We rent palletizing cells to food and building-material plants. We need a floor-mounted four-axis palletizing robot arm that different crews can move, bolt down and restart many times in its life.

1. It carries 180 kg, gripper included and centred under the gripper mount, at 3,200 mm from its upright turning axis.
2. It serves conveyors and pallets in every direction around it, a full circle. At 1.9 m from the axis, the gripper mount must get from 0.3 m to 2.0 m above the floor.
3. Rated speeds are 140 degrees a second for the whole arm turning, 136 for each of the two arm joints, and 305 for turning the load.
4. The load stays within 2 degrees of level in every pose, powered or not. The arm returns to a taught point within 1 mm.
5. If power fails, it holds the full load where it is.
6. Parked for transport it stands no higher than 2,700 mm. It weighs no more than 950 kg, because our hoists lift one tonne.
7. It bolts to our floor plates: eight M20 anchors at (±270, ±200) and (±200, ±270) mm from the turning axis, and two 20 mm pins at (235, 235) and (-235, -235).
8. Our grippers have the ISO 9409-1-125-6-M10 interface. They need 6 bar air and an eight-wire 24 V lead at the end of the arm.
9. Power is 400 V three-phase, from a separate control cabinet.
10. It works in dusty halls. A failed motor must be changed on site with hand tools, without taking the arm apart, and every axis then set back to its reference.
11. We expect 360 units a year. This is a middle-priced machine: cost matters, but less than lost hire days.

**Design reasoning**

**What 180 kg does at full reach**

The payload weighs 1,766 N. I put the shoulder 300 mm ahead of the waist axis, with a 1,360 mm lower arm, a 1,420 mm forearm and the flange 260 mm beyond the wrist pivot. With the forearm level and the lower arm leaning 64 degrees, the flange is at 300 + 1,222 + 1,680 = 3,202 mm. At 1.9 m out, the flange gets from floor level to about 2,300 mm.

If the load is kept level by linkage, the shoulder drive feels it only as far out as the wrist pivot: 1,766 N x 2.64 m = 4,660 N m. The arm's own weight brings that to about 8,100 N m, an estimate. The elbow sees 1,766 N x 1.42 m = 2,510 N m from the payload, and about 3,300 N m in all.

**Keeping the load level without a motor**

A fifth driven axis could level the wrist. It would put another motor and reducer at the arm's tip (the flange's pair weighs 17 kg), and a fault could tip the load. Two parallelograms do it passively. A rear rod runs from the turntable to a plate that turns freely on the elbow axis, and an upper rod runs from that plate to the wrist.

The controller ends the shoulder's range at 30 degrees back, and the buffer at 32; the heights asked at 1.9 m need about 3. Further back, an emergency stop can overload the rod bearings. At 45 degrees the rear rod's centreline would also pass only 95 mm from the elbow axis. Its half depth of 48 mm would leave 47 mm, and the plate's hub has a radius of 72 mm. At 30 degrees it passes 208 mm away and leaves 160 mm, so the rod is straight. The upper parallelogram would go flat with the forearm 37 degrees up, so the controller stops it at 15.5.

**Helping the shoulder**

A 4,900 N m cycloidal reducer cannot hold 8,100 N m continuously. A counterweight 0.6 m behind the shoulder would need about 750 kg to give 4,400 N m, which breaks the mass limit. A spring balancer swings on trunnions behind the shoulder and pulls a lug 178 mm from the shoulder axis. Three nested coil springs give 15.8 kN upright and 32 kN at full lean. At 64 degrees that is about 25.2 kN on a 173 mm lever, or nearly 4,400 N m. The drive is left with about 4,200 N m in its worst pose, leaning about 35 degrees, still to be tested.

**Four drives, three of them alike**

Waist, shoulder and elbow share one 7.5 kW servo motor, so a rental depot stocks one main spare.

- Shoulder and elbow: 40 N m x 159 x 0.8 = 5,090 N m against the reducer's 4,900. At 136 degrees a second the motor turns at 3,600 rpm of its 4,000.
- Waist: 22 teeth drive 98, then a 35.6:1 hollow reducer, 158.6:1 in all. With about 2,600 kg m² at full reach, the 7,840 N m peak gives 3 rad/s², so full speed takes about 0.8 s.
- Flange: 57:1, with the motor at 2,900 rpm of 3,000.

Driving the elbow from the base through a crank would take 85 kg off the elbow. It would add a third linkage beside the shoulder, so I accept the mass and let the balancer carry it.

Twelve M16 screws hold the shoulder's carrier by friction, and twelve the elbow's: 12 x 100 kN x 0.15 x 0.088 m = 15,800 N m against a 12,250 N m peak. A spigot centres each joint, and a diamond pin only sets its angle.

**A full circle, with cables through the middle**

A fixed post 22 mm wide, met by a 30 mm screw head on a 256 mm radius, would cost about 12 degrees. The waist stop is therefore a lever that the screw head throws over, which allows 182 degrees each way.

Ten leads rise through a 70 mm sleeve on the waist axis. They hang untied between a clamp in the base and one 560 mm above the floor, over about 0.7 m. That makes 182 / 0.7 = 260 degrees a metre, for cable rated at 360. Six leads go on through the shoulder's hollow journal and inside the lower arm, and four of them through the forearm, with free loops at shoulder and elbow. Air and the gripper lead end at a bracket on the wrist.

**Castings for 360 a year**

The volume is too low for die-casting tools and too high for welding and straightening each arm. All large links are sand cast, with 1.5 degrees of draft and, on most fitting faces, 3 mm of stock.

The base is cast iron and the turntable ductile iron, where mass low down does no harm. Arms, rods, wrist and balancer housing are A356 aluminium, aged to T6; iron of the same thickness would weigh 2.7 times as much. The lower arm is a cored box with 9 mm walls. Near its root it is about 260 x 166 mm, so 8,100 N m gives about 15 N/mm². Most pins and shafts are turned, and sheet covers are laser cut.

**Assembly and site repair**

The turntable goes on the base with its reducer, pedestal and waist motor already fitted. Then come shoulder drive, lower arm, forearm, elbow plate and wrist. The balancer is closed in a press and hung in its trunnions, and rods and harness follow.

All motors sit outside, on four screws each. The shoulder and elbow motors bring their input gears out with them; the waist pinion stays in its own bearing. The brake leaves with the motor, so the arm must be braced both ways first. Every axis has 8 mm gauge holes for resetting.

At the waist a home switch alone would not do: if its trip point shifts 0.1 mm at a radius of 313 mm, the flange moves 0.1 x 3,202 / 313 = 1.0 mm. So a pin drops through 74 mm of the turntable's rear beam and, 102 mm below, into the base, whose hole is blown out first. With 0.024 mm of play in each hole, that leaves 0.024 + 0.024 x 102 / 74 = 0.057 mm either way at a radius of 241 mm, or 0.057 x 3,202 / 241 = 0.76 mm at the flange. Two settings could thus differ by 1.5 mm, and the shoulder's by more, as its pin spans 153 mm beyond a hole 38 mm long. So waist, shoulder and elbow are each jogged in the smallest steps both ways until the pin just binds, and set midway between the two readings.

**Check against the brief**

1. Payload and reach: reach met, 3,202 mm with the forearm level. Continuous torque at 180 kg is to be tested.
2. Full circle and height range: met, ±180 degrees in use and about 0 to 2,300 mm at 1.9 m.
3. Speeds: met by motor speed and ratio, at the waist 140 / 6 x 158.6 = 3,700 rpm of 4,000; heating over a shift is to be tested.
4. Level: to be tested. I estimate 0.2 degrees in most poses and up to 0.5 degrees at 30 degrees back, where the rear rod's lever is 208 mm; at 45 it would be 1 degree, on 95 mm. With the forearm 15.5 degrees up, the upper rod's lever is only 147 mm, where the same slack adds 0.7. Repeatability: to be tested. The centre gear's eight M6 screws hold 8 x 9 kN x 0.15 x 0.061 m = 660 N m by friction, against 7,840 / (35.6 x 0.8) = 275 N m at peak.
5. Holding: met by calculation, 70 N m x 159 = 11,100 N m of brake against 4,200.
6. Height: met, 2,400 mm. Mass: met by estimate, about 834 kg, of which motors and reducers are 293. It misses my own specification of 726 kg: 108 kg must come off, or the figure be corrected. Slinging points for the hoists are still to be designed.
7. Floor plates: met, with eight 22 mm holes and two reamed 20 mm ones at the places asked.
8. Gripper interface, air and lead: met, with six M10 on a 125 mm circle, a 10 mm hose and an eight-pole M12 socket.
9. Supply: met at the arm, whose three main motors take up to 65 A each on 70 A poles, and the flange's up to 15 A on 16 A poles. The separate cabinet is not in the model.
10. Dust: seals and gaskets are fitted, to be tested. But the balancer's two M16 vents are open and its rod has no wiper; it needs filters and a wiper before release. Motor change: missed at shoulder and elbow, whose brace is still to be designed; possible by layout at waist and flange, to be tested with hand tools. Reference: gauge holes are at all four axes; whether setting midway in the pin's play repeats within 1 mm at the flange is to be tested. The flange's own two holes lie 63 mm apart and need a two-pin gauge, not yet drawn.
11. Cost: not costed; castings, motors and reducers have to be priced at 360 a year.

Other weak spots:

- The elbow's upper stop loads the rear rod, which bears a slow run-in but not peak torque. Its protection is missed until the safety switch is designed.
- The elbow's cable loop may rest on the forearm in some poses, and cable life is untested. The loop's path must be worked out over the full range.
- The lower arm's far wall needs X-raying for voids on the first castings.
- The balancer's springs see 555 to 615 N/mm² of shear at full lean; their fatigue life isn't shown and has to be calculated.

**Next steps**

None of these is in the model below yet, and all hold up its release.

1. Supply a brace that locks shoulder and elbow both ways for a motor change. At 64 degrees with the load off, the balancer's nearly 4,400 N m beats the arm's 8,100 - 4,660 = 3,440 and lifts it. The brace's pose, its loads and its fixing points on turntable, lower arm and forearm have to be worked out.
2. Fit a safety switch between forearm and elbow plate that cuts both arm drives before the upper stop. Its stopping distance has to be worked out.
3. Fit filters to the balancer's vents and a wiper to its rod.

design.py (build123d, millimetres) builds the pieces and their assembly, and ends with product, the parts list, where each made piece names the folder of its shop programs. Part 1 of 5:

FILE: design.py
import functools
import math
from collections import namedtuple

from build123d import *


# Four-axis palletizing robot, 180 kg at 3200 mm.
# The links are drawn from the side: X forward (u), Y up (h), Z across the arm, away from the motors (y).

# ---------------------------------------------------------------- axes
SHOULDER_U, SHOULDER_H = 300, 745
LOWER_ARM, FOREARM = 1360, 1420
HAND_U, HAND_DROP = 260, 180  # flange face from the wrist pivot
REAR_PIN, FRONT_PIN = (-385, 250), (315, 240)  # short sides of the two parallelograms
ELBOW_H, WRIST_U = SHOULDER_H + LOWER_ARM, SHOULDER_U + FOREARM
ROD_FOOT = (SHOULDER_U + REAR_PIN[0], SHOULDER_H + REAR_PIN[1])
TRUNNION = (-322, 750)
CRANK_R, CRANK_DIP = 178, 3  # balancer pin, behind the shoulder; the springs' dead centre lies at 3.5 degrees of lean
CRANK = (-CRANK_R * math.cos(math.radians(CRANK_DIP)), -CRANK_R * math.sin(math.radians(CRANK_DIP)))
PULL = (SHOULDER_U + CRANK[0] - TRUNNION[0], SHOULDER_H + CRANK[1] - TRUNNION[1])
PULL_LENGTH, PULL_TILT = math.hypot(*PULL), math.degrees(math.atan2(PULL[1], PULL[0]))
LEAN, ELBOW_RANGE, FOREARM_UP = (-30, 90), (-70, 65.5), 15.5  # the controller's limits, in degrees
OVERRUN = 2  # from a limit to its hard stop

# ---------------------------------------------------------------- planes across the arm
RING_Y, DRIVE_GAP = -110, 60  # rim of both motor recesses; from a motor's face to its reducer's
SHOULDER_SEAT_Y, ELBOW_SEAT_Y = -20, -34  # faces under the reducers' flanges
ARM_Y = 185  # middle of the lower arm and of the balancer
HUB_BACK_Y, HEAD_BACK_Y = 280, 246
EYE_R, EYE_W, EYE_GAP, PIN_BOSS_W = 44, 38, 4, 44
UPPER_ROD_Y, PLATE_Y = 76, 264
HORN_Y = UPPER_ROD_Y + EYE_W + EYE_GAP
REAR_ROD_Y = PLATE_Y + EYE_W + EYE_GAP
ROD_BOSS_Y = REAR_ROD_Y + EYE_W + EYE_GAP
CRADLE, TRUNNION_W = 167, 48  # half the room between the trunnion bosses, and their length
BRACKET_Y = ARM_Y + CRADLE

# ---------------------------------------------------------------- heights on the waist axis
BASE_TOP, CARRIER_Z, TABLE_Z, PEDESTAL_Z, MOTOR_Z = 247, 225, 343, 402, 531
MODULE, GEAR_TEETH, PINION_TEETH = 2.5, 98, 22
PINION_Y = -MODULE * (GEAR_TEETH + PINION_TEETH) / 2
GEAR_Z, GEAR_W, GEAR_BEARING_Z = 360, 20, 386

# ---------------------------------------------------------------- the waist's loop of harness
# Its ten leads hang untied between a clamp in the base's duct and one on the axis, high in the turntable, and twist over that whole length
LOOP_START_X, LOOP_SAG, LOOP_END_H = 319, (130, 65), 560  # the lower clamp, the bottom of the sag (x, z) and the upper clamp
LOOP_CLAMP_SIZE, LOOP_CLAMP_SPAN = (30, 84, 60), 34
ARCH_R = 60  # the arm's six leads turn down again over the upper clamp

# ---------------------------------------------------------------- foundry and shop
DRAFT, STOCK, LEAD_IN = 1.5, 3, 0.8
TIGHT = 0.03  # off a bore that grips a bearing's outer ring, N7
SLOPE = math.tan(math.radians(DRAFT))
PITCH = {3: 0.5, 4: 0.7, 5: 0.8, 6: 1, 8: 1.25, 10: 1.5, 12: 1.75, 16: 2, 20: 2.5}
CORE_DRILL = {3: 2.5, 4: 3.3, 5: 4.2, 6: 5, 8: 6.8, 10: 8.5, 12: 10.2, 16: 14, 20: 17.5}
CLEAR = {3: 3.4, 4: 4.5, 5: 5.5, 6: 6.6, 8: 9, 10: 11, 12: 13.5, 16: 17.5, 20: 22}
SINK = {5: 11.2, 8: 17.92, 12: 26.88}  # countersinks for ISO 10642
POINT = 0.5 / math.tan(math.radians(59))  # length of a drill's point, in diameters
X, Y, Z = Vector(1, 0, 0), Vector(0, 1, 0), Vector(0, 0, 1)

# ---------------------------------------------------------------- bought drives
# A round plug: its socket's thread and length, its coupling nut and body, and its reach from the motor's side; tail: of an angle plug, from its axis
Plug = namedtuple("Plug", "thread socket nut body reach tail", defaults=(0,))
M40_ANGLE, M17_ANGLE, M23_STRAIGHT, M17_STRAIGHT = Plug(40, 30, 54, 44, 62, 70), Plug(17, 22, 22, 19, 42, 36), Plug(23, 25, 28, 26, 80), Plug(17, 22, 22, 19, 62)
Motor = namedtuple("Motor", "square flange length spigot bolt_r bolt shaft shaft_l key end_tap cap cap_l socket_z power signal")
MAIN_MOTOR = Motor(180, 20, 270, 114.3, 100, 12, 35, 79, 10, 8, 92, 62, 185, M40_ANGLE, M17_ANGLE)
HAND_MOTOR = Motor(130, 12, 160, 110, 72.5, 8, 22, 55, 6, 6, 78, 54, 126, M23_STRAIGHT, M17_STRAIGHT)
SIGNAL_SOCKET_IN = 26  # from the end of a motor's cap

# z = 0 is the face under the case's flange
Reducer = namedtuple("Reducer", "rim flange pilot spigot case out_r out bolt_r bolt bolts out_bolt_r out_bolt out_bolts centre race width pins pin disc crank_r sun hollow ratio")
WAIST_GEARING = Reducer(230, 93, 190, 8, 93, 165, TABLE_Z - CARRIER_Z, 212, 12, 16, 140, 16, 12, 0, (152, 175), 18, 165, 9, 20, 100, 56, 60, 35.6)
MAIN_GEARING = Reducer(162.5, 48, 142, 27, 100, 126, 110, 152, 12, 16, 88, 16, 12, 100, (114, 132), 20, 125, 8, 24, 62, 15, 28, 159)  # shoulder and elbow
HAND_GEARING = Reducer(95, 28, 80, 30, 40, 68, 46, 87.5, 8, 16, 51, 8, 12, 50, (61, 73), 11, 68, 4, 12, 34, 14, 19, 57)
SLEEVE_D, HAND_SLEEVE_D = 50, 35  # hubs of the input gears, on which the lip seals run
SHAFT_SEAL, HAND_SEAL = (SLEEVE_D, 72, 8), (HAND_SLEEVE_D, 52, 7)


# ================================================================ drawing aids
def polar(r, angle, about=(0, 0)):
    return about[0] + r * math.cos(math.radians(angle)), about[1] + r * math.sin(math.radians(angle))


def circle_of(r, count, start=None, about=(0, 0)):
    """Points on a pitch circle; unless told, they straddle the axes."""
    return [polar(r, (180 / count if start is None else start) + 360 * k / count, about) for k in range(count)]


def mirrored(x, y):
    return [(x, y), (-x, y), (-x, -y), (x, -y)]


def at_z(points, z):
    return [Vector(x, y, z) for x, y in points]


def at_h(points, h):
    """Points of a plan (u, y) on a level face of a link."""
    return [Vector(u, h, y) for u, y in points]


def swung(corners, angle):
    """The corners (x, y, r) of an outline, turned about the origin."""
    return [(*polar(math.hypot(x, y), math.degrees(math.atan2(y, x)) + angle), r) for x, y, r in corners]


def run_offs(wheels):
    """The angle at which a belt leaves each of its circles."""
    return [math.degrees(math.atan2(b[1] - a[1], b[0] - a[0]) - math.acos((a[2] - b[2]) / math.dist(a[:2], b[:2]))) for a, b in zip(wheels, [*wheels[1:], wheels[0]])]


def belt(wheels):
    """An outline drawn anticlockwise round circles (x, y, r); r < 0 is a hollow corner, r = 0 a sharp one."""
    normals, edges = run_offs(wheels), []
    for k, (wheel, ahead) in enumerate(zip(wheels, [*wheels[1:], wheels[0]])):
        r, come, go = wheel[2], normals[k - 1], normals[k]
        if r:
            wrap = (go - come) % 360 if r > 0 else -((come - go) % 360)
            edges.append(Edge.make_three_point_arc(*(polar(r, come + wrap * f, wheel) for f in (0, 0.5, 1))))
        edges.append(Edge.make_line(polar(r, go, wheel), polar(ahead[2], go, ahead)))
    return Face(Wire(edges))


def rounded(corners):
    """The circles that round the corners (x, y, r) of an anticlockwise polygon."""
    wheels = []
    for before, (x, y, r), after in zip([corners[-1], *corners], corners, [*corners[1:], corners[0]]):
        a, b = ((Vector(*p[:2]) - Vector(x, y)).normalized() for p in (before, after))
        centre = Vector(x, y) + (a + b) * (r / abs(a.cross(b).Z))
        wheels.append((centre.X, centre.Y, math.copysign(r, b.cross(a).Z)))
    return wheels


def oblong(x0, x1, y0, y1, r):
    return [(x0 + r, y0 + r, r), (x1 - r, y0 + r, r), (x1 - r, y1 - r, r), (x0 + r, y1 - r, r)]


def slab(wheels, z0, z1, parting, edge=0):
    """A cast wall with that outline at the parting, drafted to both faces, its edges rounded."""
    with BuildPart() as wall:
        for z in (z0, z1):
            if z != parting:
                drawn = [(x, y, r - abs(z - parting) * SLOPE) for x, y, r in wheels]
                loft([Pos(0, 0, parting) * belt(wheels), Pos(0, 0, z) * belt(drawn)], ruled=True)
        if edge:
            fillet([e for z in (z0, z1) if z != parting for e in wall.edges().filter_by_position(Axis.Z, z - 0.01, z + 0.01)], edge)
    return wall.part


def broken(profile):
    """The corners of a half section (r, z); a third size chamfers that corner."""
    points = []
    for before, corner, after in zip([profile[-1], *profile], profile, [*profile[1:], profile[0]]):
        if len(corner) < 3:
            points.append(corner)
        else:
            points += [tuple(c + (n - c) * corner[2] / math.dist(corner[:2], near[:2]) for c, n in zip(corner[:2], near[:2])) for near in (before, after)]
    return points


def spun(profile, at=(0, 0, 0), way=Z, rounds=()):
    """A half section (r, z) revolved about the line through at along way; rounds: (corner's number, radius)."""
    section = Face(Wire.make_polygon([(r, 0, z) for r, z in broken(profile)]))
    for k, radius in rounds:
        section = section.fillet_2d(radius, [section.vertices().sort_by_distance((profile[k][0], 0, profile[k][1]))[0]])
    return Solid.revolve(section, 360, Axis.Z).moved(Plane(at, z_dir=way).location)


def tube(r0, r1, z0, z1, edge=0):
    """Half section of a ring or rod with chamfered ends."""
    outer, inner = ((edge,) if edge else ()), ((edge,) if edge and r0 else ())
    return [(r0, z0, *inner), (r1, z0, *outer), (r1, z1, *outer), (r0, z1, *inner)]


def boss(at, r, z0, z1, parting, edge=0):
    """A round cast boss along Z, drafted both ways from the parting."""
    rim = [(r - abs(z - parting) * SLOPE, z) for z in sorted({z0, parting, z1})]
    return spun([(0, z0), *rim, (0, z1)], (*at, 0), rounds=[(k + 1, edge) for k in (0, len(rim) - 1) if edge and rim[k][1] != parting])


def limb(rows, parting, corner, wall=0, along=X):
    """A cast arm lofted through rows (place along it, its two edges, its two faces); with wall, the room inside."""
    sections = []
    for place, low, high, near, far in rows:
        low, high, near, far, r = low + wall, high - wall, near + wall, far - wall, corner - wall
        inset = [r + abs(y - parting) * SLOPE for y in (near, far)]
        outline = belt([(low + inset[0], near + r, r), (high - inset[0], near + r, r), (high, parting, 0), (high - inset[1], far - r, r), (low + inset[1], far - r, r), (low, parting, 0)])
        sections.append((Plane.YZ.offset(place) if along == X else Plane.XZ.offset(-place)) * outline.outer_wire())
    return Solid.make_loft(sections)


# Machined features. at: their mouths; way: into the metal.
# A hole is "through", "blind", "tapped", "tapped through", "reamed", "reamed through", or "sunk" (d is then the screw's).
Holes = namedtuple("Holes", "name kind at way d depth fine", defaults=(0,))  # fine: the pitch of a fine thread
# A seat has a flat floor. fit: finished to H7, with a lead-in; stretch: half the straight of an oval.
Seat = namedtuple("Seat", "name at way d depth fit island stretch", defaults=(False, 0, None))


def pitch_of(holes):
    return holes.fine or PITCH.get(holes.d, 0)


def core_of(holes):
    return holes.d - holes.fine if holes.fine else CORE_DRILL.get(holes.d, 0)


def drilled_depth(holes):
    return holes.depth + {"tapped": math.ceil(2.5 * pitch_of(holes)), "reamed": 2}.get(holes.kind, 0)


def cutter(feature, at):
    r, depth = feature.d / 2, feature.depth
    if isinstance(feature, Seat):
        if feature.stretch:
            ends = [(-feature.stretch.length, 0, r), (feature.stretch.length, 0, r)]
            return Solid.extrude(Plane(at, x_dir=feature.stretch, z_dir=feature.way) * belt(ends), feature.way * depth)
        if feature.island:
            return spun([(feature.island / 2, 0), (r, 0), (r, depth), (feature.island / 2, depth)], at, feature.way)
        mouth = [(r + LEAD_IN, 0), (r, LEAD_IN)] if feature.fit else [(r, 0)]
        return spun([(0, 0), *mouth, (r, depth), (0, depth)], at, feature.way)
    if feature.kind == "sunk":
        sink, r = SINK[feature.d] / 2, CLEAR[feature.d] / 2
        return spun([(0, 0), (sink, 0), (r, sink - r), (r, depth), (0, depth)], at, feature.way)
    if "through" in feature.kind:
        return spun(tube(0, r, 0, depth), at, feature.way)
    core, bottom = {"tapped": core_of(feature) / 2, "reamed": r - 0.03}.get(feature.kind, r), drilled_depth(feature)
    step = [(r, depth), (core, depth)] if core < r else []
    return spun([(0, 0), (r, 0), *step, (core, bottom), (0, bottom + 2 * core * POINT)], at, feature.way)


def machine(features):
    """Cuts the seats and holes into the part that is being built."""
    for kind in (Seat, Holes):
        if cutters := [cutter(feature, at) for feature in features if isinstance(feature, kind) for at in feature.at]:
            add(cutters, mode=Mode.SUBTRACT)


def turned(profile, features=()):
    with BuildPart() as piece:
        add(spun(profile))
        machine(features)
    return piece.part


def opening(wheels, z0, z1, parting):
    """A cast window, narrowest at the parting."""
    return [slab([(x, y, r + abs(z - parting) * SLOPE) for x, y, r in wheels], min(z, parting), max(z, parting), z) for z in (z0, z1)]


def motor_bolts(motor, about=(0, 0)):
    return circle_of(motor.bolt_r, 4, about=about)


def case_bolts(unit, about=(0, 0)):
    return circle_of(unit.bolt_r, unit.bolts, about=about)


def output_bolts(unit, about=(0, 0)):
    return circle_of(unit.out_bolt_r, unit.out_bolts, about=about)


def output_dowel(unit, about=(0, 0)):
    return [polar(unit.out_bolt_r, 0, about)]


DOWEL, DOWEL_IN = 10, 12  # ISO 2338 pins, and how far they go into each piece
# A spigot centres each reducer's carrier, and a diamond pin clocks it: its shank (p6), its head across the lands, their width, and the flanks' angle
DIAMOND_SHANK, DIAMOND_HEAD, DIAMOND_LAND, DIAMOND_FLANK = DOWEL + 0.02, 9.9, 2, 30
PLUG, PLUG_R = 10, 112  # grease plugs
DRAIN, DRAIN_PITCH, DRAIN_L = 16, 1.5, 10  # drain plugs
ZERO_PIN = 8  # the gauge pin that masters an axis passes two reamed holes, one on each side of the joint
Buffer = namedtuple("Buffer", "d height stud stud_l")
SHOULDER_BUFFER, ELBOW_BUFFER = Buffer(63, 30, 12, 18), Buffer(50, 20, 10, 16)


def drain(at, way, depth):
    """A drain plug's thread and the way behind it."""
    return [Holes("grease way", "blind", [at], way, DRAIN - DRAIN_PITCH, depth), Holes("grease drain", "tapped", [at], way, DRAIN, DRAIN_L + 4, DRAIN_PITCH)]


def stud_hole(buffer, at, way):
    return Holes("buffer stud", "tapped", [at], way.normalized(), buffer.stud, buffer.stud_l + 3)


def drive_seats(about, seat_y):
    """What shoulder and elbow share: the motor's face and pilot on one side of a web, seal and reducer on the other."""
    m, unit, plugs = MAIN_MOTOR, MAIN_GEARING, [polar(PLUG_R, a, about) for a in (90, 270)]
    face, floor = seat_y - DRIVE_GAP, seat_y - unit.spigot - 3
    return [
        Seat("motor face", at_z([about], face - STOCK), Z, 264, STOCK),
        Seat("motor pilot", at_z([about], face), Z, m.spigot, 6, fit=True),
        Holes("motor screws", "tapped", at_z(motor_bolts(m, about), face), Z, m.bolt, 18),
        Holes("grease plugs", "tapped through", at_z(plugs, face), Z, PLUG, floor - face),
        Seat("reducer face", at_z([about], seat_y + STOCK), -Z, 2 * unit.rim + 3, STOCK),
        Seat("reducer pilot", at_z([about], seat_y), -Z, 2 * unit.pilot, seat_y - floor, fit=True),
        Seat("seal seat", at_z([about], floor), -Z, SHAFT_SEAL[1], SHAFT_SEAL[2], fit=True),
        Seat("seal shoulder", at_z([about], floor - SHAFT_SEAL[2]), -Z, 62, floor - SHAFT_SEAL[2] - face - 6),
        Holes("reducer screws", "tapped", at_z(case_bolts(unit, about), seat_y), -Z, unit.bolt, 25),
    ]


def drive_room(about, seat_y, r, top):
    """The cored room for a reducer, with the hole for the motor's shaft and its print."""
    floor, pilot = seat_y - MAIN_GEARING.spigot - 3 + STOCK, MAIN_GEARING.pilot - 4
    return spun([(0, RING_Y - 30), (26, RING_Y - 30), (28, seat_y - DRIVE_GAP - STOCK), (28, floor), (pilot, floor), (pilot + 1, seat_y + STOCK), (r, seat_y + STOCK), (r + 1, top), (0, top)], (*about, 0))


def motor_recess(about, seat_y, r):
    floor = seat_y - DRIVE_GAP - STOCK
    return spun([(0, RING_Y - 1), (r, RING_Y - 1), (r - 2, floor), (0, floor)], (*about, 0), rounds=[(2, 6)])


# ================================================================ base (X toward the rear, Z up)
FOOT, FOOT_CLIP, FOOT_TOP, FOOT_UNDER = 311, 225, 58, 3
DRUM_R, BASE_WALL, DUCT_X, DUCT_W, DUCT_TOP = 238, 8, 371, 120, 245
ANCHORS = mirrored(270, 200) + mirrored(200, 270)  # eight M20 anchors on a 540 pattern
ANCHOR_PADS = [(x * 235, y * 235) for x, y in mirrored(1, 1)]
FOOT_OUTLINE = [(*p, 30) for p in [(FOOT - 30, FOOT_CLIP - 10), (FOOT_CLIP - 10, FOOT - 30), (10 - FOOT_CLIP, FOOT - 30), (30 - FOOT, FOOT_CLIP - 10), (30 - FOOT, 10 - FOOT_CLIP), (10 - FOOT_CLIP, 30 - FOOT), (FOOT_CLIP - 10, 30 - FOOT), (FOOT - 30, 10 - FOOT_CLIP)]]
DECK_UNDER, SLEEVE_BOLT_R = 202, 50
BOX_Z, BOX_SCREWS, EARTH_Y = 124, mirrored(82, 82), -82  # middle of the connector box, its four screws (y, z) and its earth screw
TUB_Y = 134  # middle of the battery housing
HOUSING_SCREWS, HOUSING_WAY, HOUSING_WAY_D = [(x, y) for x in (289, 352) for y in (89, 105)], (328, 97), 20
STOP_X, STOP_HALF, STOP_Z = (276, 366), 70, (246, 336)  # block of the waist's stop
STOP_SCREWS, STOP_DOWELS, STOP_UNDER = [(x, y) for x in (292, 346) for y in (-56, 56)], [(319, y) for y in (-56, 56)], 222
WAIST_ZERO = (222, -94)  # the waist's gauge pin drops through the turntable's rear beam into solid metal beside the duct
DRAIN_Z, DRAIN_GROOVE = 214, (46, 146, 12)  # a groove under the carrier leads from its bore to the drain: from, to, deep
LOOP_POSTS, LOOP_POST_R, LOOP_POST_Z = [(LOOP_START_X, y) for y in (-LOOP_CLAMP_SPAN, LOOP_CLAMP_SPAN)], 11, BOX_Z + LOOP_CLAMP_SIZE[2] / 2  # the loop's lower clamp hangs on them
LUG_POCKETS = [(oblong(-253, -200, -17, 17, 10), 227), (oblong(-265, -240, -8, 8, 7), 157)]  # the zero-mark lug's two steps are cored from inside the drum: outline and top
BASE_FEATURES = [
    Seat("feet", at_z(ANCHOR_PADS, -STOCK), Z, 160, STOCK),
    Seat("screw face", at_z([(0, 0)], DECK_UNDER - STOCK), Z, 316, STOCK),
    Seat("carrier seat", at_z([(0, 0)], BASE_TOP), -Z, 2 * WAIST_GEARING.out_r, BASE_TOP - CARRIER_Z, fit=True),
    Seat("sleeve seat", at_z([(0, 0)], DECK_UNDER), Z, 80, CARRIER_Z - DECK_UNDER, fit=True),
    Seat("rim", at_z([(0, 0)], BASE_TOP + STOCK), -Z, 460, STOCK),
    Seat("anchor faces", at_z(ANCHORS, FOOT_TOP), -Z, 44, 2),
    Holes("anchors", "through", at_z(ANCHORS, FOOT_TOP - 2), -Z, 22, FOOT_TOP - 2),
    Holes("locating holes", "reamed through", at_z(ANCHOR_PADS[::2], FOOT_TOP), -Z, 20, FOOT_TOP),
    Holes("carrier screws", "through", at_z(output_bolts(WAIST_GEARING), CARRIER_Z), -Z, CLEAR[16], CARRIER_Z - DECK_UNDER),
    Holes("carrier dowel", "reamed", at_z(output_dowel(WAIST_GEARING), CARRIER_Z), -Z, DOWEL, DOWEL_IN),
    Seat("grease groove", at_z([(0, sum(DRAIN_GROOVE[:2]) / 2)], CARRIER_Z), -Z, 17, DRAIN_GROOVE[2], stretch=Y * (DRAIN_GROOVE[1] - DRAIN_GROOVE[0] - 17) / 2),
    *drain(Vector(0, DRUM_R - 5, DRAIN_Z), -Y, DRUM_R - DRAIN_GROOVE[1]),
    Holes("sleeve screws", "tapped", at_z(circle_of(SLEEVE_BOLT_R, 4), DECK_UNDER), Z, 6, 12),
    Holes("loop clamp screws", "tapped", at_z(LOOP_POSTS, LOOP_POST_Z), Z, 6, 14),
    Holes("box screws", "tapped through", [Vector(DUCT_X, y, BOX_Z + z) for y, z in BOX_SCREWS], -X, 6, 14),
    Holes("earth screw", "tapped through", [Vector(DUCT_X, EARTH_Y, BOX_Z)], -X, 6, 14),
    Holes("housing screws", "tapped through", at_z(HOUSING_SCREWS, DUCT_TOP), -Z, 5, BASE_WALL + 1),
    Holes("housing cable way", "through", at_z([HOUSING_WAY], DUCT_TOP), -Z, HOUSING_WAY_D, BASE_WALL + 1),
    Seat("stop pad", at_z([(sum(STOP_X) / 2, 0)], STOP_Z[0] + STOCK), -Z, 104, STOCK, stretch=Y * 45),
    Holes("stop screws", "tapped through", at_z(STOP_SCREWS, STOP_Z[0]), -Z, 12, STOP_Z[0] - STOP_UNDER),
    Holes("stop dowels", "reamed", at_z(STOP_DOWELS, STOP_Z[0]), -Z, DOWEL, DOWEL_IN),
    Holes("waist zero pin", "reamed", at_z([WAIST_ZERO], DUCT_TOP), -Z, ZERO_PIN, 12),
]


@functools.cache
def base_body():
    with BuildPart() as body:
        add(slab(FOOT_OUTLINE, FOOT_UNDER, FOOT_TOP, FOOT_UNDER, 6))
        add(spun([(0, FOOT_TOP - 5), (DRUM_R + 12, FOOT_TOP - 5), (DRUM_R + 12, FOOT_TOP), (DRUM_R - 1, FOOT_TOP), (DRUM_R - 6, BASE_TOP - 9), (DRUM_R - 16, BASE_TOP + STOCK), (0, BASE_TOP + STOCK)], rounds=[(3, 12), (4, 6)]))
        add(slab(oblong(150, DUCT_X + 9, -DUCT_W - 6, DUCT_W + 6, 24), FOOT_UNDER, DUCT_TOP, FOOT_UNDER, 8))
        add(slab(oblong(120, 284, -170, 170, 16), FOOT_TOP - 5, 169, FOOT_TOP - 5, 6))  # transport pads
        add(slab(oblong(-262, -205, -26, 26, 14), FOOT_TOP - 5, 236, FOOT_TOP - 5, 5))  # zero-mark lug
        add(slab(oblong(-274, -225, -16, 16, 10), FOOT_TOP - 5, 166, FOOT_TOP - 5, 4))
        add(slab(oblong(STOP_X[0] + 1, STOP_X[1] - 1, 1 - STOP_HALF, STOP_HALF - 1, 8), DUCT_TOP - 1, STOP_Z[0] + STOCK, DUCT_TOP - 1))
        for x, y in ANCHOR_PADS:
            add(slab([(x + 32 * math.copysign(1, x), y - 38 * math.copysign(1, y), 28), (x - 38 * math.copysign(1, x), y + 32 * math.copysign(1, y), 28)], -STOCK, FOOT_UNDER, FOOT_UNDER))
        add(boss((0, 0), WAIST_GEARING.out_r - STOCK, CARRIER_Z + STOCK, BASE_TOP + 5, BASE_TOP + 5, 3), mode=Mode.SUBTRACT)
    return body.part


@functools.cache
def base_room():
    """The open underside, the cable duct and the pockets under the foot and in the lug"""
    inner = DRUM_R - BASE_WALL
    with BuildPart() as room:
        add(spun([(0, -10), (inner + 1, -10), (inner - 7, BASE_TOP - 18), (183, BASE_TOP - 18), (180, DECK_UNDER + 12), (160, DECK_UNDER - STOCK), (33, DECK_UNDER - STOCK), (32, BASE_TOP + 20), (0, BASE_TOP + 20)], rounds=[(2, 14), (3, 8)]))
        add(slab(oblong(150, DUCT_X - 8, BASE_WALL - DUCT_W - 6, DUCT_W + 6 - BASE_WALL, 14), -10, DECK_UNDER, -10, 6))
        add(slab(oblong(250, DUCT_X - 8.5, BASE_WALL - DUCT_W - 4, DUCT_W + 4 - BASE_WALL, 14), 60, DUCT_TOP - BASE_WALL, 60, 6))
        extrude(Plane.YZ.offset(DUCT_X - 30) * belt(oblong(-70, 70, BOX_Z - 70, BOX_Z + 70, 20)), 42, dir=X)
        extrude(Plane.YZ.offset(DUCT_X) * belt(oblong(-DUCT_W - 15, DUCT_W + 15, -10, DUCT_TOP + 10, 0)), 40, dir=X)  # the core forms the flat face under the connector box
        add(slab(oblong(-14, 14, 150, inner + 10, 8), DECK_UNDER, BASE_TOP, BASE_TOP), mode=Mode.SUBTRACT)  # rib round the drain's way
        add([boss(at, LOOP_POST_R, LOOP_POST_Z, DUCT_TOP, DUCT_TOP, 1) for at in LOOP_POSTS], mode=Mode.SUBTRACT)
        for outline, top in LUG_POCKETS:
            add(slab(outline, FOOT_TOP, top, FOOT_TOP + 5, 3))
        for y in (-1, 1):
            add(slab([(256, y * 140, 19), (218, y * 142, 16)], -10, 158, -10, 5))
            add(slab([(x, y * STOP_SCREWS[1][1], 15) for x in (STOP_SCREWS[0][0], STOP_X[1] - 14)], STOP_UNDER, BASE_TOP, BASE_TOP), mode=Mode.SUBTRACT)
        for turn in (90, 180, 270):
            add(slab([(285, 145, 18), (230, 145, 18), (0, 0, -DRUM_R - 3), (230, -145, 18), (285, -145, 18)], -10, FOOT_TOP - BASE_WALL, -10, 5).rotate(Axis.Z, turn))
        for turn in (45, 135, 225, 315):
            add(slab(oblong(DRUM_R + 3, 295, -30, 30, 14), -10, FOOT_TOP - BASE_WALL, -10, 5).rotate(Axis.Z, turn))
    return room.part


def make_base():
    with BuildPart() as base:
        add(base_body())
        add(base_room(), mode=Mode.SUBTRACT)
        machine(BASE_FEATURES)
    return base.part


# ================================================================ turntable (origin on the floor, on the waist axis)
SHOULDER = (SHOULDER_U, SHOULDER_H)
TABLE_R, TABLE_TOP, TABLE_WALL, CENTRE_TOP = 230, 408, 11, 418
BEAM_U, BEAM_W, BEAM_UNDER, BEAM_TOP, PAD_Y = (-186, 183), 124, 346, 424, -190
BEAM_H = (BEAM_UNDER + BEAM_TOP) / 2
UPRIGHT_R, UPRIGHT_BACK_Y, RING_R = 250, 34, 156
WALL_Y = (-10, ARM_Y - CRADLE - STOCK)
TRUNNION_Y = ARM_Y - CRADLE - TRUNNION_W
TRUNNION_BOLT_R, PEDESTAL_BOLT_R, POINTER_U, POINTER_H = 43, 77, -297, 387
POINTER_Y, DOG_U = 100, 256  # the home pointer, and the screw under the heel that meets the waist's stop
POINTER = (POINTER_U, POINTER_Y)
# The shoulder's two buffers stand on a tower behind the upright, one on its front and one on its top
TOWER_TOP, TOWER_Y, BUFFER_Y, TOP_BUFFER_U = 593, 148, 116, 128
FRONT_BUFFER, FRONT_TILT = (296, 513), 30  # it leans back, so that its thrust runs down into the front beam
FRONT_WAY = Vector(*polar(1, FRONT_TILT))
TOWER = rounded([(126, 400, 8), (243, 400, 8), *((*polar(40, FRONT_TILT + a, FRONT_BUFFER), 8) for a in (-90, 90)), (175, TOWER_TOP, 10), (90, TOWER_TOP, 8), (90, 560, 10), (126, 515, 20)])
TOWER_POCKET = rounded([(154, 424, 12), (228, 424, 12), (270, 478, 12), (246, 524, 12), (154, 572, 12)])
SHOULDER_STUDS = [
    stud_hole(SHOULDER_BUFFER, Vector(*FRONT_BUFFER, BUFFER_Y) - FRONT_WAY * BUFFER_Y * SLOPE, -FRONT_WAY - Z * SLOPE),
    stud_hole(SHOULDER_BUFFER, Vector(TOP_BUFFER_U, TOWER_TOP - BUFFER_Y * SLOPE, BUFFER_Y), Vector(0, -1, -SLOPE)),
]
SHOULDER_ZERO, ZERO_PAD_Y = 178, -92  # height of the gauge pin over the shoulder, and the face of its pad
BRACKET_SCREWS = [(u + du, BEAM_H) for u in BEAM_U for du in (-32, 32)]
BRACKET_DOWELS = [(u, BEAM_H) for u in BEAM_U]
PEDESTAL_BOLTS = circle_of(PEDESTAL_BOLT_R, 4, 0, (0, PINION_Y))
MOTOR_WAY, MOTOR_WAY_D, TABLE_PLUG = (SHOULDER_U, SHOULDER_H - 192), 34, (-60, 130)
CLAMP_U, CLAMP_Y, CLAMP_H, CLAMP_SPAN = BEAM_U[1], 300, 416, 34  # harness clamp on the front beam
WALL_OUTLINE = [(-230, 400, 10), (277, 400, 10), (327, 440, -40), (SHOULDER_U + 118, SHOULDER_H - 100, 108), (200, 780, 21), (TRUNNION[0] + 2, TRUNNION[1] - 4, 55), (-292, 538, -52)]
WINDOW = oblong(-122, 130, 390, 650, 50)
WALL_POCKETS = [rounded([(-224, 432, 14), (-138, 432, 14), (-138, 666, 30), (40, 666, 14), (40, 784, 14), (-250, 784, 14), (-250, 720, 20), (-300, 668, 12), (-224, 575, 60)])]
STAY_SCREWS = [(-130, LOOP_END_H + h) for h in (-11, 11)]  # the loop's stay, on the far side of the window's rear rim
TURNTABLE_FEATURES = [
    *drive_seats(SHOULDER, SHOULDER_SEAT_Y),
    Seat("cable way", at_z([MOTOR_WAY], -84), Z, MOTOR_WAY_D, 52),
    Holes("zero pin", "reamed through", at_z([polar(SHOULDER_ZERO, 90, SHOULDER)], ZERO_PAD_Y), Z, ZERO_PIN, 38),
    Seat("trunnion face", at_z([TRUNNION], TRUNNION_Y - STOCK), Z, 126, STOCK),
    Seat("trunnion bore", at_z([TRUNNION], TRUNNION_Y), Z, 50, TRUNNION_W, fit=True),
    Holes("trunnion screws", "tapped", at_z(circle_of(TRUNNION_BOLT_R, 4, 0, TRUNNION), TRUNNION_Y), Z, 8, 19),
    Seat("forklift pads", at_z([(u, BEAM_H) for u in BEAM_U], PAD_Y - 15), Z, 100, 15, stretch=X * 22),
    Holes("forklift screws", "tapped", at_z([(u + du, BEAM_H - 4) for u in BEAM_U for du in (-42, 42)], PAD_Y), Z, 16, 20),
    Seat("bracket pads", at_z(BRACKET_DOWELS, BRACKET_Y + STOCK), -Z, 100, STOCK, stretch=X * 22),
    Holes("bracket screws", "tapped", at_z(BRACKET_SCREWS, BRACKET_Y), -Z, 16, 31),
    Holes("bracket dowels", "reamed", at_z(BRACKET_DOWELS, BRACKET_Y), -Z, DOWEL, DOWEL_IN),
    *SHOULDER_STUDS,
    Seat("waist face", at_h([(0, 0)], TABLE_Z - STOCK), Y, 2 * TABLE_R + 2, STOCK),
    Seat("dog face", at_h([(DOG_U, 0)], TABLE_Z - STOCK), Y, 84, STOCK),
    Holes("dog", "tapped", at_h([(DOG_U, 0)], TABLE_Z), Y, 20, 44),
    Seat("waist pilot", at_h([(0, 0)], TABLE_Z), Y, 2 * WAIST_GEARING.pilot, 10, fit=True),
    Seat("bearing face", at_h([(0, 0)], GEAR_BEARING_Z - 2 - STOCK), Y, 176, STOCK),
    Seat("bearing seat", at_h([(0, 0)], GEAR_BEARING_Z - 2), Y, 125, 15, fit=True),
    Seat("bearing relief", at_h([(0, 0)], GEAR_BEARING_Z + 13), Y, 116, 2),
    Seat("sleeve seal seat", at_h([(0, 0)], GEAR_BEARING_Z + 15), Y, 100, 10, fit=True),
    Seat("sleeve way", at_h([(0, 0)], GEAR_BEARING_Z + 25), Y, 84, CENTRE_TOP - GEAR_BEARING_Z - 25),
    Holes("waist screws", "tapped", at_h(case_bolts(WAIST_GEARING), TABLE_Z), Y, 12, 23),
    Seat("pedestal face", at_h([(0, PINION_Y)], CENTRE_TOP), -Y, 184, CENTRE_TOP - PEDESTAL_Z),
    Seat("pedestal pilot", at_h([(0, PINION_Y)], PEDESTAL_Z), -Y, 70, 22, fit=True),
    Holes("pedestal screws", "tapped", at_h(PEDESTAL_BOLTS, PEDESTAL_Z), -Y, 8, 10),
    Holes("grease plug", "tapped through", at_h([TABLE_PLUG], TABLE_TOP), -Y, PLUG, 24),
    Seat("clamp face", at_h([(CLAMP_U, CLAMP_Y)], BEAM_TOP), -Y, 40, BEAM_TOP - CLAMP_H, stretch=Z * CLAMP_SPAN),
    Holes("clamp screws", "tapped", at_h([(CLAMP_U, CLAMP_Y + y) for y in (-CLAMP_SPAN, CLAMP_SPAN)], CLAMP_H), -Y, 6, 12),
    Holes("stay screws", "tapped", at_z(STAY_SCREWS, WALL_Y[1]), -Z, 6, 14),
    Seat("pointer face", at_h([POINTER], POINTER_H - STOCK), Y, 28, STOCK),
    Holes("pointer", "tapped through", at_h([POINTER], POINTER_H), Y, 12, 20),
    Seat("waist zero face", at_h([(-WAIST_ZERO[0], WAIST_ZERO[1])], BEAM_TOP + 2), -Y, 18, 5),
    Holes("waist zero pin", "reamed through", at_h([(-WAIST_ZERO[0], WAIST_ZERO[1])], BEAM_TOP - 3), -Y, ZERO_PIN, 77),
]


def tower():
    """With a gusset that runs on from its rear wall down to the front beam"""
    u = BEAM_U[1] - 42
    with BuildPart() as walls:
        add(slab(TOWER, 0, TOWER_Y, 0, 2))
        add(slab(TOWER_POCKET, WALL_Y[1], TOWER_Y + 1, TOWER_Y + 1, 6), mode=Mode.SUBTRACT)
        loft([Pos(0, 0, y) * belt(oblong(u - w, u + w, 400, top, 4)) for y, w, top in ((TOWER_Y - 4, 8, 500), (250, 5, 412))], ruled=True)
    return walls.part


@functools.cache
def turntable_body():
    with BuildPart() as deck:
        add(spun(tube(0, TABLE_R, TABLE_Z - STOCK, TABLE_TOP + 5), way=Y))
        add(spun([(0, 374), (112, 374), (112, TABLE_TOP + 5), (0, TABLE_TOP + 5)], (0, 0, PINION_Y), Y))
        extrude(Plane.YZ * belt([(300, -300, 0), (TABLE_TOP - 300 * SLOPE * 0.75, -300, 0), (TABLE_TOP, 0, 0), (TABLE_TOP - 300 * SLOPE * 0.75, 300, 0), (300, 300, 0)]), 300, both=True, mode=Mode.INTERSECT)
    with BuildPart() as body:
        add(slab(WALL_OUTLINE, *WALL_Y, 0, 5))
        add(opening(WINDOW, WALL_Y[0] - 1, WALL_Y[1] + 1, 0), mode=Mode.SUBTRACT)
        for pocket in WALL_POCKETS:
            add(slab(pocket, 1, WALL_Y[1] + 1, WALL_Y[1] + 1, 5), mode=Mode.SUBTRACT)
        add(deck.part)
        add(spun([(0, TABLE_TOP - 8), (78, TABLE_TOP - 8), (62, CENTRE_TOP), (0, CENTRE_TOP)], way=Y))
        for u in BEAM_U:
            add(slab(oblong(u - BEAM_W / 2, u + BEAM_W / 2, BEAM_UNDER - 2, BEAM_TOP + 2, 16), PAD_Y - STOCK, BRACKET_Y + STOCK, 0))
        add(spun([(0, RING_Y), (RING_R - 1, RING_Y), (RING_R + 1, RING_Y + 22), (UPRIGHT_R - 1, -30), (UPRIGHT_R, 0), (UPRIGHT_R - 1, UPRIGHT_BACK_Y), (0, UPRIGHT_BACK_Y)], (*SHOULDER, 0), rounds=[(1, 5), (2, 14), (3, 22), (5, 4)]))
        add(slab(oblong(186, 229, 405, 640, 12), -96, 0, 0, 8))  # rib under the ring
        add(slab(oblong(222, 286, TABLE_Z - STOCK, 430, 10), -24, 24, 0, 2))  # heel of the upright
        add(slab(oblong(-290, 100, 762, 800, 10), TRUNNION_Y + 1, 0, 0, 5))  # flange along the wall's top
        add(slab(oblong(SHOULDER_U - 50, SHOULDER_U + 50, SHOULDER_H + 150, SHOULDER_H + 192, 12), ZERO_PAD_Y, -40, -40, 4))  # pad of the gauge pin
        add(motor_recess(SHOULDER, SHOULDER_SEAT_Y, RING_R - 12), mode=Mode.SUBTRACT)
        add(tower())
        add(boss(TRUNNION, 60, TRUNNION_Y - STOCK, ARM_Y - CRADLE, 0, 2))
        add(slab(oblong(-345, -225, 382, 403, 7), -10, POINTER_Y + 22, 0, 4))  # lug for the home pointer
    return body.part


@functools.cache
def turntable_rooms():
    """The gear case with the channels of the beams, and the hollow of the upright"""
    pilot, roof, top = WAIST_GEARING.pilot - 4, TABLE_TOP - TABLE_WALL - 3, UPRIGHT_BACK_Y + 78
    with BuildPart() as case:
        add(spun([(0, 330), (pilot, 330), (pilot, TABLE_Z + 14), (pilot + 12, TABLE_Z + 26), (pilot + 12, roof), (96, roof), (80, GEAR_BEARING_Z - 2 - STOCK), (38, GEAR_BEARING_Z - 2 - STOCK), (38, CENTRE_TOP + 20), (0, CENTRE_TOP + 20)], way=Y, rounds=[(4, 8)]))
        add(spun([(0, GEAR_Z + GEAR_W + 4), (90, GEAR_Z + GEAR_W + 4), (100, roof + 1), (0, roof + 1)], (0, 0, PINION_Y), Y), mode=Mode.SUBTRACT)
        for u in BEAM_U:
            out = math.copysign(1, u)
            channel = [(u + out * 28, -290, 12), (u + out * 28, -140, 12), (u - out * 28, -202, 12), (u - out * 28, -290, 12)]
            add(Plane.XZ.offset(-330).rotated((180, 0, 0)).location * slab(channel if out > 0 else channel[::-1], 0, 68, 0, 6))
    with BuildPart() as hollow:
        add(spun([(166, SHOULDER_SEAT_Y + STOCK), (171, -65), (UPRIGHT_R - 12, -22), (UPRIGHT_R - 11, top), (160, top), (160, SHOULDER_SEAT_Y + STOCK)], (*SHOULDER, 0), rounds=[(1, 5), (2, 10)]))
        add([tower(), boss(polar(SHOULDER_ZERO, 90, SHOULDER), 13, -80, ZERO_PAD_Y + 38, -80)], mode=Mode.SUBTRACT)
        for angle, half in ((15, 5), (60, 5), (105, 5), (335, 5), (219, 12), (249, 14)):
            rib = Plane.XZ * belt([(165, -70, 0), (245, -70, 0), (245, UPRIGHT_BACK_Y - 6, 0), (228 if half == 5 else 175, UPRIGHT_BACK_Y - 6, 0), (165, SHOULDER_SEAT_Y, 0)])
            extrude(Pos(*SHOULDER) * Rot(0, 0, angle) * rib, half, both=True, mode=Mode.SUBTRACT)
        add(drive_room(SHOULDER, SHOULDER_SEAT_Y, 168, top))
    return case.part, hollow.part


def make_turntable():
    with BuildPart() as turntable:
        add(turntable_body())
        add(turntable_rooms(), mode=Mode.SUBTRACT)
        machine(TURNTABLE_FEATURES)
    return turntable.part


# ================================================================ rod eyes and their pins
EYE_BEARING, EYE_DEEP = (30, 62, 23.8), 9  # 3206, and how far it lies under the cover
EYE_BOLT_R, EYE_COVER_T, PIN_PILOT = 37, 6, 14


def eye_seats(about, y):
    bore = EYE_DEEP + EYE_BEARING[2]
    return [
        Seat("eye face", at_z(about, y - STOCK), Z, 2 * EYE_R + 14, STOCK),
        Seat("bearing seat", at_z(about, y), Z, EYE_BEARING[1] - TIGHT, bore, fit=True),
        Seat("bearing shoulder", at_z(about, y + bore), Z, 54, EYE_W - bore),
        Holes("cover screws", "tapped", [p for at in about for p in at_z(circle_of(EYE_BOLT_R, 6, 0, at), y)], Z, 5, 12),
    ]


def pin_seats(about, y):
    return [
        Seat("pin face", at_z([about], y - STOCK), Z, 2 * EYE_R + 14, STOCK),
        Seat("pin seat", at_z([about], y), Z, EYE_BEARING[0], PIN_PILOT + 1, fit=True),
        Holes("pin screw", "tapped through", at_z([about], y + PIN_PILOT + 1), Z, 12, PIN_BOSS_W - PIN_PILOT - 1),
    ]


# ================================================================ rod bracket (origin as the turntable's)
# It also carries the shoulder's outer bearing, so that its top chord takes the balancer's pull from the trunnion straight back to the lower arm
BRACKET_BACK, BRACKET_PARTING, CHORD_Y = BRACKET_Y + 33, BRACKET_Y + 13, BRACKET_Y + TRUNNION_W
HUB_BEARING, HUB_BEARING_Y, HUB_BOSS_R = (80, 125, 22), BRACKET_Y + 9, 86  # 6016
BRACKET_OUTLINE = [(-220, 370, 20), (222, 370, 20), (*SHOULDER, HUB_BOSS_R - 2), (14, 842, -40), (*ROD_FOOT, 46), (-190, 900, -45), (TRUNNION[0] + 2, TRUNNION[1] - 4, 55), (-292, 538, -52)]
BRACKET_WINDOW = rounded([(-150, 430, 30), (146, 430, 22), (200, 690, 40), (-150, 690, 30)])
BRACKET_POCKETS = [
    rounded([(-222, 440, 12), (-168, 440, 12), (-168, 706, 14), (-262, 706, 14), (-285, 664, 12), (-222, 575, 60)]),
    rounded([(-150, 780, 12), (-42, 780, 12), (-54, 935, 14), (-118, 935, 14)]),
    rounded([(168, 440, 12), (238, 440, 12), (312, 645, 12), (214, 660, 12)]),
]
GUARD_SCREWS = [(u, 410) for u in (-100, 0, 100)]

BRACKET_FEATURES = [
    Seat("feet", at_z(BRACKET_DOWELS, BRACKET_Y - STOCK), Z, 100, STOCK, stretch=X * 22),
    Seat("trunnion face", at_z([TRUNNION], BRACKET_Y + TRUNNION_W + STOCK), -Z, 126, STOCK),
    Seat("trunnion bore", at_z([TRUNNION], BRACKET_Y + TRUNNION_W), -Z, 50, TRUNNION_W, fit=True),
    Seat("screw faces", at_z(BRACKET_SCREWS, BRACKET_BACK), -Z, 33, 3),
    Holes("screws", "through", at_z(BRACKET_SCREWS, BRACKET_Y), Z, CLEAR[16], BRACKET_BACK - BRACKET_Y - 3),
    Holes("dowels", "reamed", at_z(BRACKET_DOWELS, BRACKET_Y), Z, DOWEL, DOWEL_IN + 1),
    Holes("trunnion screws", "tapped", at_z(circle_of(TRUNNION_BOLT_R, 4, 0, TRUNNION), BRACKET_Y + TRUNNION_W), -Z, 8, 19),
    Holes("guard screws", "tapped", at_z(GUARD_SCREWS, BRACKET_Y + STOCK), Z, 6, 12),
    Seat("bearing seat", at_z([SHOULDER], BRACKET_Y), Z, HUB_BEARING[1], BRACKET_BACK + 4 - BRACKET_Y, fit=True),
    *pin_seats(ROD_FOOT, ROD_BOSS_Y),
]


@functools.cache
def bracket_body():
    with BuildPart() as body:
        add(slab(BRACKET_OUTLINE, BRACKET_Y + STOCK, BRACKET_BACK, BRACKET_PARTING, 5))
        add(opening(BRACKET_WINDOW, BRACKET_Y, BRACKET_BACK + 1, BRACKET_PARTING), mode=Mode.SUBTRACT)
        for pocket in BRACKET_POCKETS:
            add(slab(pocket, BRACKET_PARTING + 4, BRACKET_BACK + 1, BRACKET_BACK + 1, 5), mode=Mode.SUBTRACT)
        for u in BEAM_U:
            add(slab(oblong(u - 50, u + 50, BEAM_H - 27, BEAM_H + 27, 12), BRACKET_Y - STOCK, BRACKET_PARTING, BRACKET_PARTING))
        add(boss(TRUNNION, 60, BRACKET_Y, BRACKET_Y + TRUNNION_W + STOCK, BRACKET_PARTING, 2))
        add(boss(ROD_FOOT, 48, ROD_BOSS_Y - STOCK, ROD_BOSS_Y + PIN_BOSS_W, BRACKET_PARTING, 2))
        add(boss(SHOULDER, HUB_BOSS_R, BRACKET_Y, BRACKET_BACK + 4, BRACKET_PARTING, 2))
        add(slab(oblong(TRUNNION[0] + 40, SHOULDER_U - 66, SHOULDER_H - 18, SHOULDER_H + 18, 12), BRACKET_PARTING, CHORD_Y, BRACKET_PARTING, 4))
    return body.part


def make_rod_bracket():
    with BuildPart() as bracket:
        add(bracket_body())
        machine(BRACKET_FEATURES)
    return bracket.part


# ================================================================ lower arm (origin on the shoulder axis)
ARM_ROWS = [(0, -94, 124, 104, 272), (120, -96, 160, 104, 272), (240, -97, 163, 105, 271), (450, -103, 151, 108, 266), (665, -112, 140, 113, 259), (875, -121, 132, 118, 251), (1050, -128, 129, 121, 245), (1180, -137, 133, 123, 241), (1275, -140, 134, 124, 239), (LOWER_ARM, -114, 114, 124, 238)]
ARM_CORNER, ARM_WALL = 18, 9
HEAD = (0, LOWER_ARM)
HUB_R, HEAD_R = 136, 125  # the arm lies across the router's table
HUB_Y, HEAD_Y = SHOULDER_SEAT_Y + MAIN_GEARING.out, ELBOW_SEAT_Y + MAIN_GEARING.out
NECK_R, NECK_Y = 117, 119  # the upper rod passes the head's neck
HAUNCH = ((105, 145), (185, 130))  # the near wall thickens toward the neck: radius from the elbow, and inner face
ARM_FLOOR, ARM_SPIGOT, HUB_OPENING, HEAD_OPENING, HUB_BOLT_R, HEAD_BOLT_R = 30, 6, 232, 206, 125, 113
SCREW_FACE = HEAD_OPENING - 2  # under both clamp rings
LUG_R, LUG_W, LUG_BEARING = 48, 30, (30, 62, 25)  # BS2-2206
LUG_ROOT = 10  # the fillet between lug and hub
BACKING_IN, BACKING_R, BACKING_ARC, BACKING_Y, BACKING_RAMP, BACKING_EDGE = 104, 200, 58, (150, 210), 24, 12  # the hub's wall swells behind the lug
DOG_Y = (HUB_Y + 1, TOWER_Y - 4)  # two dogs on the hub meet the shoulder's buffers; their outlines as they lie there
FRONT_DOG, TOP_DOG = ((stud.at[0] - stud.way * SHOULDER_BUFFER.height - Vector(*SHOULDER)).dot(way) - (DOG_Y[1] - BUFFER_Y) * SLOPE for stud, way in zip(SHOULDER_STUDS, (FRONT_WAY, Y)))
DOGS = [
    rounded(swung([(FRONT_DOG, -80, 8), (FRONT_DOG, -232, 8), (-56, -232, 10), (40, -120, 8)], LEAN[1] + OVERRUN + FRONT_TILT)),
    rounded(swung([(-208, TOP_DOG, 8), (-40, TOP_DOG, 8), (-118, -10, 8), (-208, -90, 10)], LEAN[0] - OVERRUN)),
]
STRIKER_H = 985  # the front wall is thicker where the elbow's buffer meets it
DRAIN_Y, DRAIN_R = 15, 32  # a drain's way over its carrier's face, and where it turns into the carrier's bore
DRAIN_WAYS = (((0, 0), HUB_R - 2, HUB_Y, -Y), (HEAD, NECK_R, HEAD_Y, -X))
SADDLE_Y, SADDLE_SPAN = (251, 235), 24  # pads for the harness, facing the ovals
OVAL, OVAL_STRAIGHT, OVAL_HOLE, OVAL_SCREW, COVER_T = 80, 29, 54, 57, 3
OVALS = [Vector(23, 497, 115), Vector(4, 944, 125)]  # floors of the two oval recesses
GROMMET_D, OUTLET_H, OUTLET_U = 50, 1262, 140
BEAD = ((36, 114), (58, 134))  # the wall swells inward round the cable outlet: radius and place of its top and of its foot
MARK_PAD, ELBOW_ZERO = (0, 1145), 190  # the gauge pin lies that far under the elbow
ZERO_PINS = [Vector(0, SHOULDER_ZERO, 99), Vector(0, LOWER_ARM - ELBOW_ZERO, 119)]
ZERO_BOSS = 14.5  # the metal behind the mouth of the elbow's hole; the shoulder's pad is as thick


def oval_seats(floors, way, long):
    return [f for at in floors for f in (
        Seat("oval recess", [at - way * 12], way, OVAL + 1, 12, stretch=long * OVAL_STRAIGHT),
        Holes("cover screws", "tapped", [at + long * OVAL_SCREW, at - long * OVAL_SCREW], way, 5, 9),
    )]


def oval_rim(at, way, long):
    """Metal behind an oval recess."""
    return Plane(at - way * 2, x_dir=long, z_dir=way).location * slab([(-OVAL_STRAIGHT, 0, OVAL / 2 + 8), (OVAL_STRAIGHT, 0, OVAL / 2 + 8)], 0, 18, 0, 4)


def oval_way(at, way, long):
    """The cored opening of an oval, with its print."""
    return Plane(at + way * 22, x_dir=long, z_dir=-way).location * slab([(-18, 0, OVAL_HOLE / 2), (18, 0, OVAL_HOLE / 2)], 0, 60, 0)


def carrier_seats(about, r, y, opening_d, back_y):
    unit = MAIN_GEARING
    return [
        Seat("spigot top", at_z([about], y - ARM_SPIGOT - STOCK), Z, 130, STOCK),
        Seat("carrier face", at_z([about], y - ARM_SPIGOT), Z, 2 * r + 15, ARM_SPIGOT, island=unit.centre - 0.04),
        Holes("carrier screws", "through", at_z(output_bolts(unit, about), y), Z, CLEAR[unit.out_bolt], ARM_FLOOR),
        Holes("carrier dowel", "reamed", at_z(output_dowel(unit, about), y), Z, DOWEL, DOWEL_IN),
        Seat("back face", at_z([about], back_y + STOCK), -Z, 2 * r + 15, STOCK),
        Seat("opening", at_z([about], back_y), -Z, opening_d, 20, fit=True),
        Seat("screw face", at_z([about], y + ARM_FLOOR + STOCK), -Z, SCREW_FACE, STOCK),
    ]


LOWER_ARM_FEATURES = [
    *carrier_seats((0, 0), HUB_R, HUB_Y, HUB_OPENING, HUB_BACK_Y),
    *carrier_seats(HEAD, HEAD_R, HEAD_Y, HEAD_OPENING, HEAD_BACK_Y),
    *(f for about, r, y, out in DRAIN_WAYS for f in (
        *drain(Vector(*about, y + DRAIN_Y) + out * r, -out, r - DRAIN_R),
        Holes("grease way", "blind", [Vector(*about, y - ARM_SPIGOT) + out * DRAIN_R], Z, 12, ARM_SPIGOT + DRAIN_Y),
    )),
    Holes("hub stub screws", "tapped", at_z(circle_of(HUB_BOLT_R, 8), HUB_BACK_Y), -Z, 8, 16),
    Holes("stub screws", "tapped", at_z(circle_of(HEAD_BOLT_R, 8, about=HEAD), HEAD_BACK_Y), -Z, 8, 18),
    Seat("lug face", at_z([CRANK], ARM_Y + LUG_W / 2 + STOCK), -Z, 80, STOCK),
    Seat("bearing seat", at_z([CRANK], ARM_Y + LUG_W / 2), -Z, LUG_BEARING[1] - TIGHT, (LUG_W + LUG_BEARING[2]) / 2 - 0.5, fit=True),
    Seat("bearing shoulder", at_z([CRANK], ARM_Y - LUG_BEARING[2] / 2 + 0.5), -Z, 56, (LUG_W - LUG_BEARING[2]) / 2 + 0.5),
    *oval_seats(OVALS, Z, Y),
    Holes("gauge holes", "tapped", at_z([(MARK_PAD[0] + u, MARK_PAD[1]) for u in (-45, 45)], 119), Z, 8, 6),
    Holes("zero pins", "reamed", ZERO_PINS, Z, ZERO_PIN, 8),
    Holes("saddle screws", "tapped through", [Vector(at.X, at.Y + h, y + 19) for at, y in zip(OVALS, SADDLE_Y) for h in (-SADDLE_SPAN, SADDLE_SPAN)], -Z, 6, 19),
]


@functools.cache
def lower_arm_body():
    with BuildPart() as body:
        add(limb(ARM_ROWS, ARM_Y, ARM_CORNER, along=Y))
        add(boss((0, 0), HUB_R, HUB_Y - STOCK, HUB_BACK_Y + STOCK, ARM_Y, 2))
        add(boss(HEAD, HEAD_R, NECK_Y, HEAD_BACK_Y + STOCK, ARM_Y, 2))
        add(boss(HEAD, NECK_R, HEAD_Y - STOCK, NECK_Y, NECK_Y, 2))
        for about, y in (((0, 0), HUB_Y), (HEAD, HEAD_Y)):
            add(boss(about, 54, y - ARM_SPIGOT - STOCK, y, y))
        add(slab([(*CRANK, LUG_R), (CRANK[0] * 0.55, CRANK[1] * 0.55, LUG_R)], ARM_Y - LUG_W / 2, ARM_Y + LUG_W / 2 - 1, ARM_Y, 3))
        fillet(body.edges(Select.NEW), LUG_ROOT)
        add(boss(CRANK, 38, ARM_Y, ARM_Y + LUG_W / 2 + STOCK, ARM_Y))
        add([slab(dog, *DOG_Y, DOG_Y[1], 2) for dog in DOGS])
        add(slab(oblong(-50, 50, SHOULDER_ZERO - 16, 282, 14), ZERO_PINS[0].Z, 110, 110, 3))  # pad of the shoulder's gauge pin
        add(boss((0, ZERO_PINS[1].Y), 16, ZERO_PINS[1].Z, 128, 128, 2))
        add(slab([(MARK_PAD[0] + u, MARK_PAD[1], 14) for u in (-45, 45)], 119, 128, 128, 2))
    return body.part


def lug_backing():
    """A crescent of metal in the hub, which spreads the balancer's pull into the wall."""
    (low, high), out = BACKING_Y, BACKING_R + BACKING_RAMP
    with BuildPart() as backing:
        with BuildSketch(Plane.XZ.rotated((0, 0, -BACKING_ARC / 2))) as section:
            Polygon((BACKING_R, low), (out, low - BACKING_RAMP), (out, high + BACKING_RAMP), (BACKING_R, high), align=None)
            fillet(section.vertices().group_by(Axis.X)[0], BACKING_EDGE)
        revolve(axis=Axis.Z, revolution_arc=BACKING_ARC)
    return Rot(0, 0, 180 + CRANK_DIP) * Pos(BACKING_IN - BACKING_R, 0) * backing.part
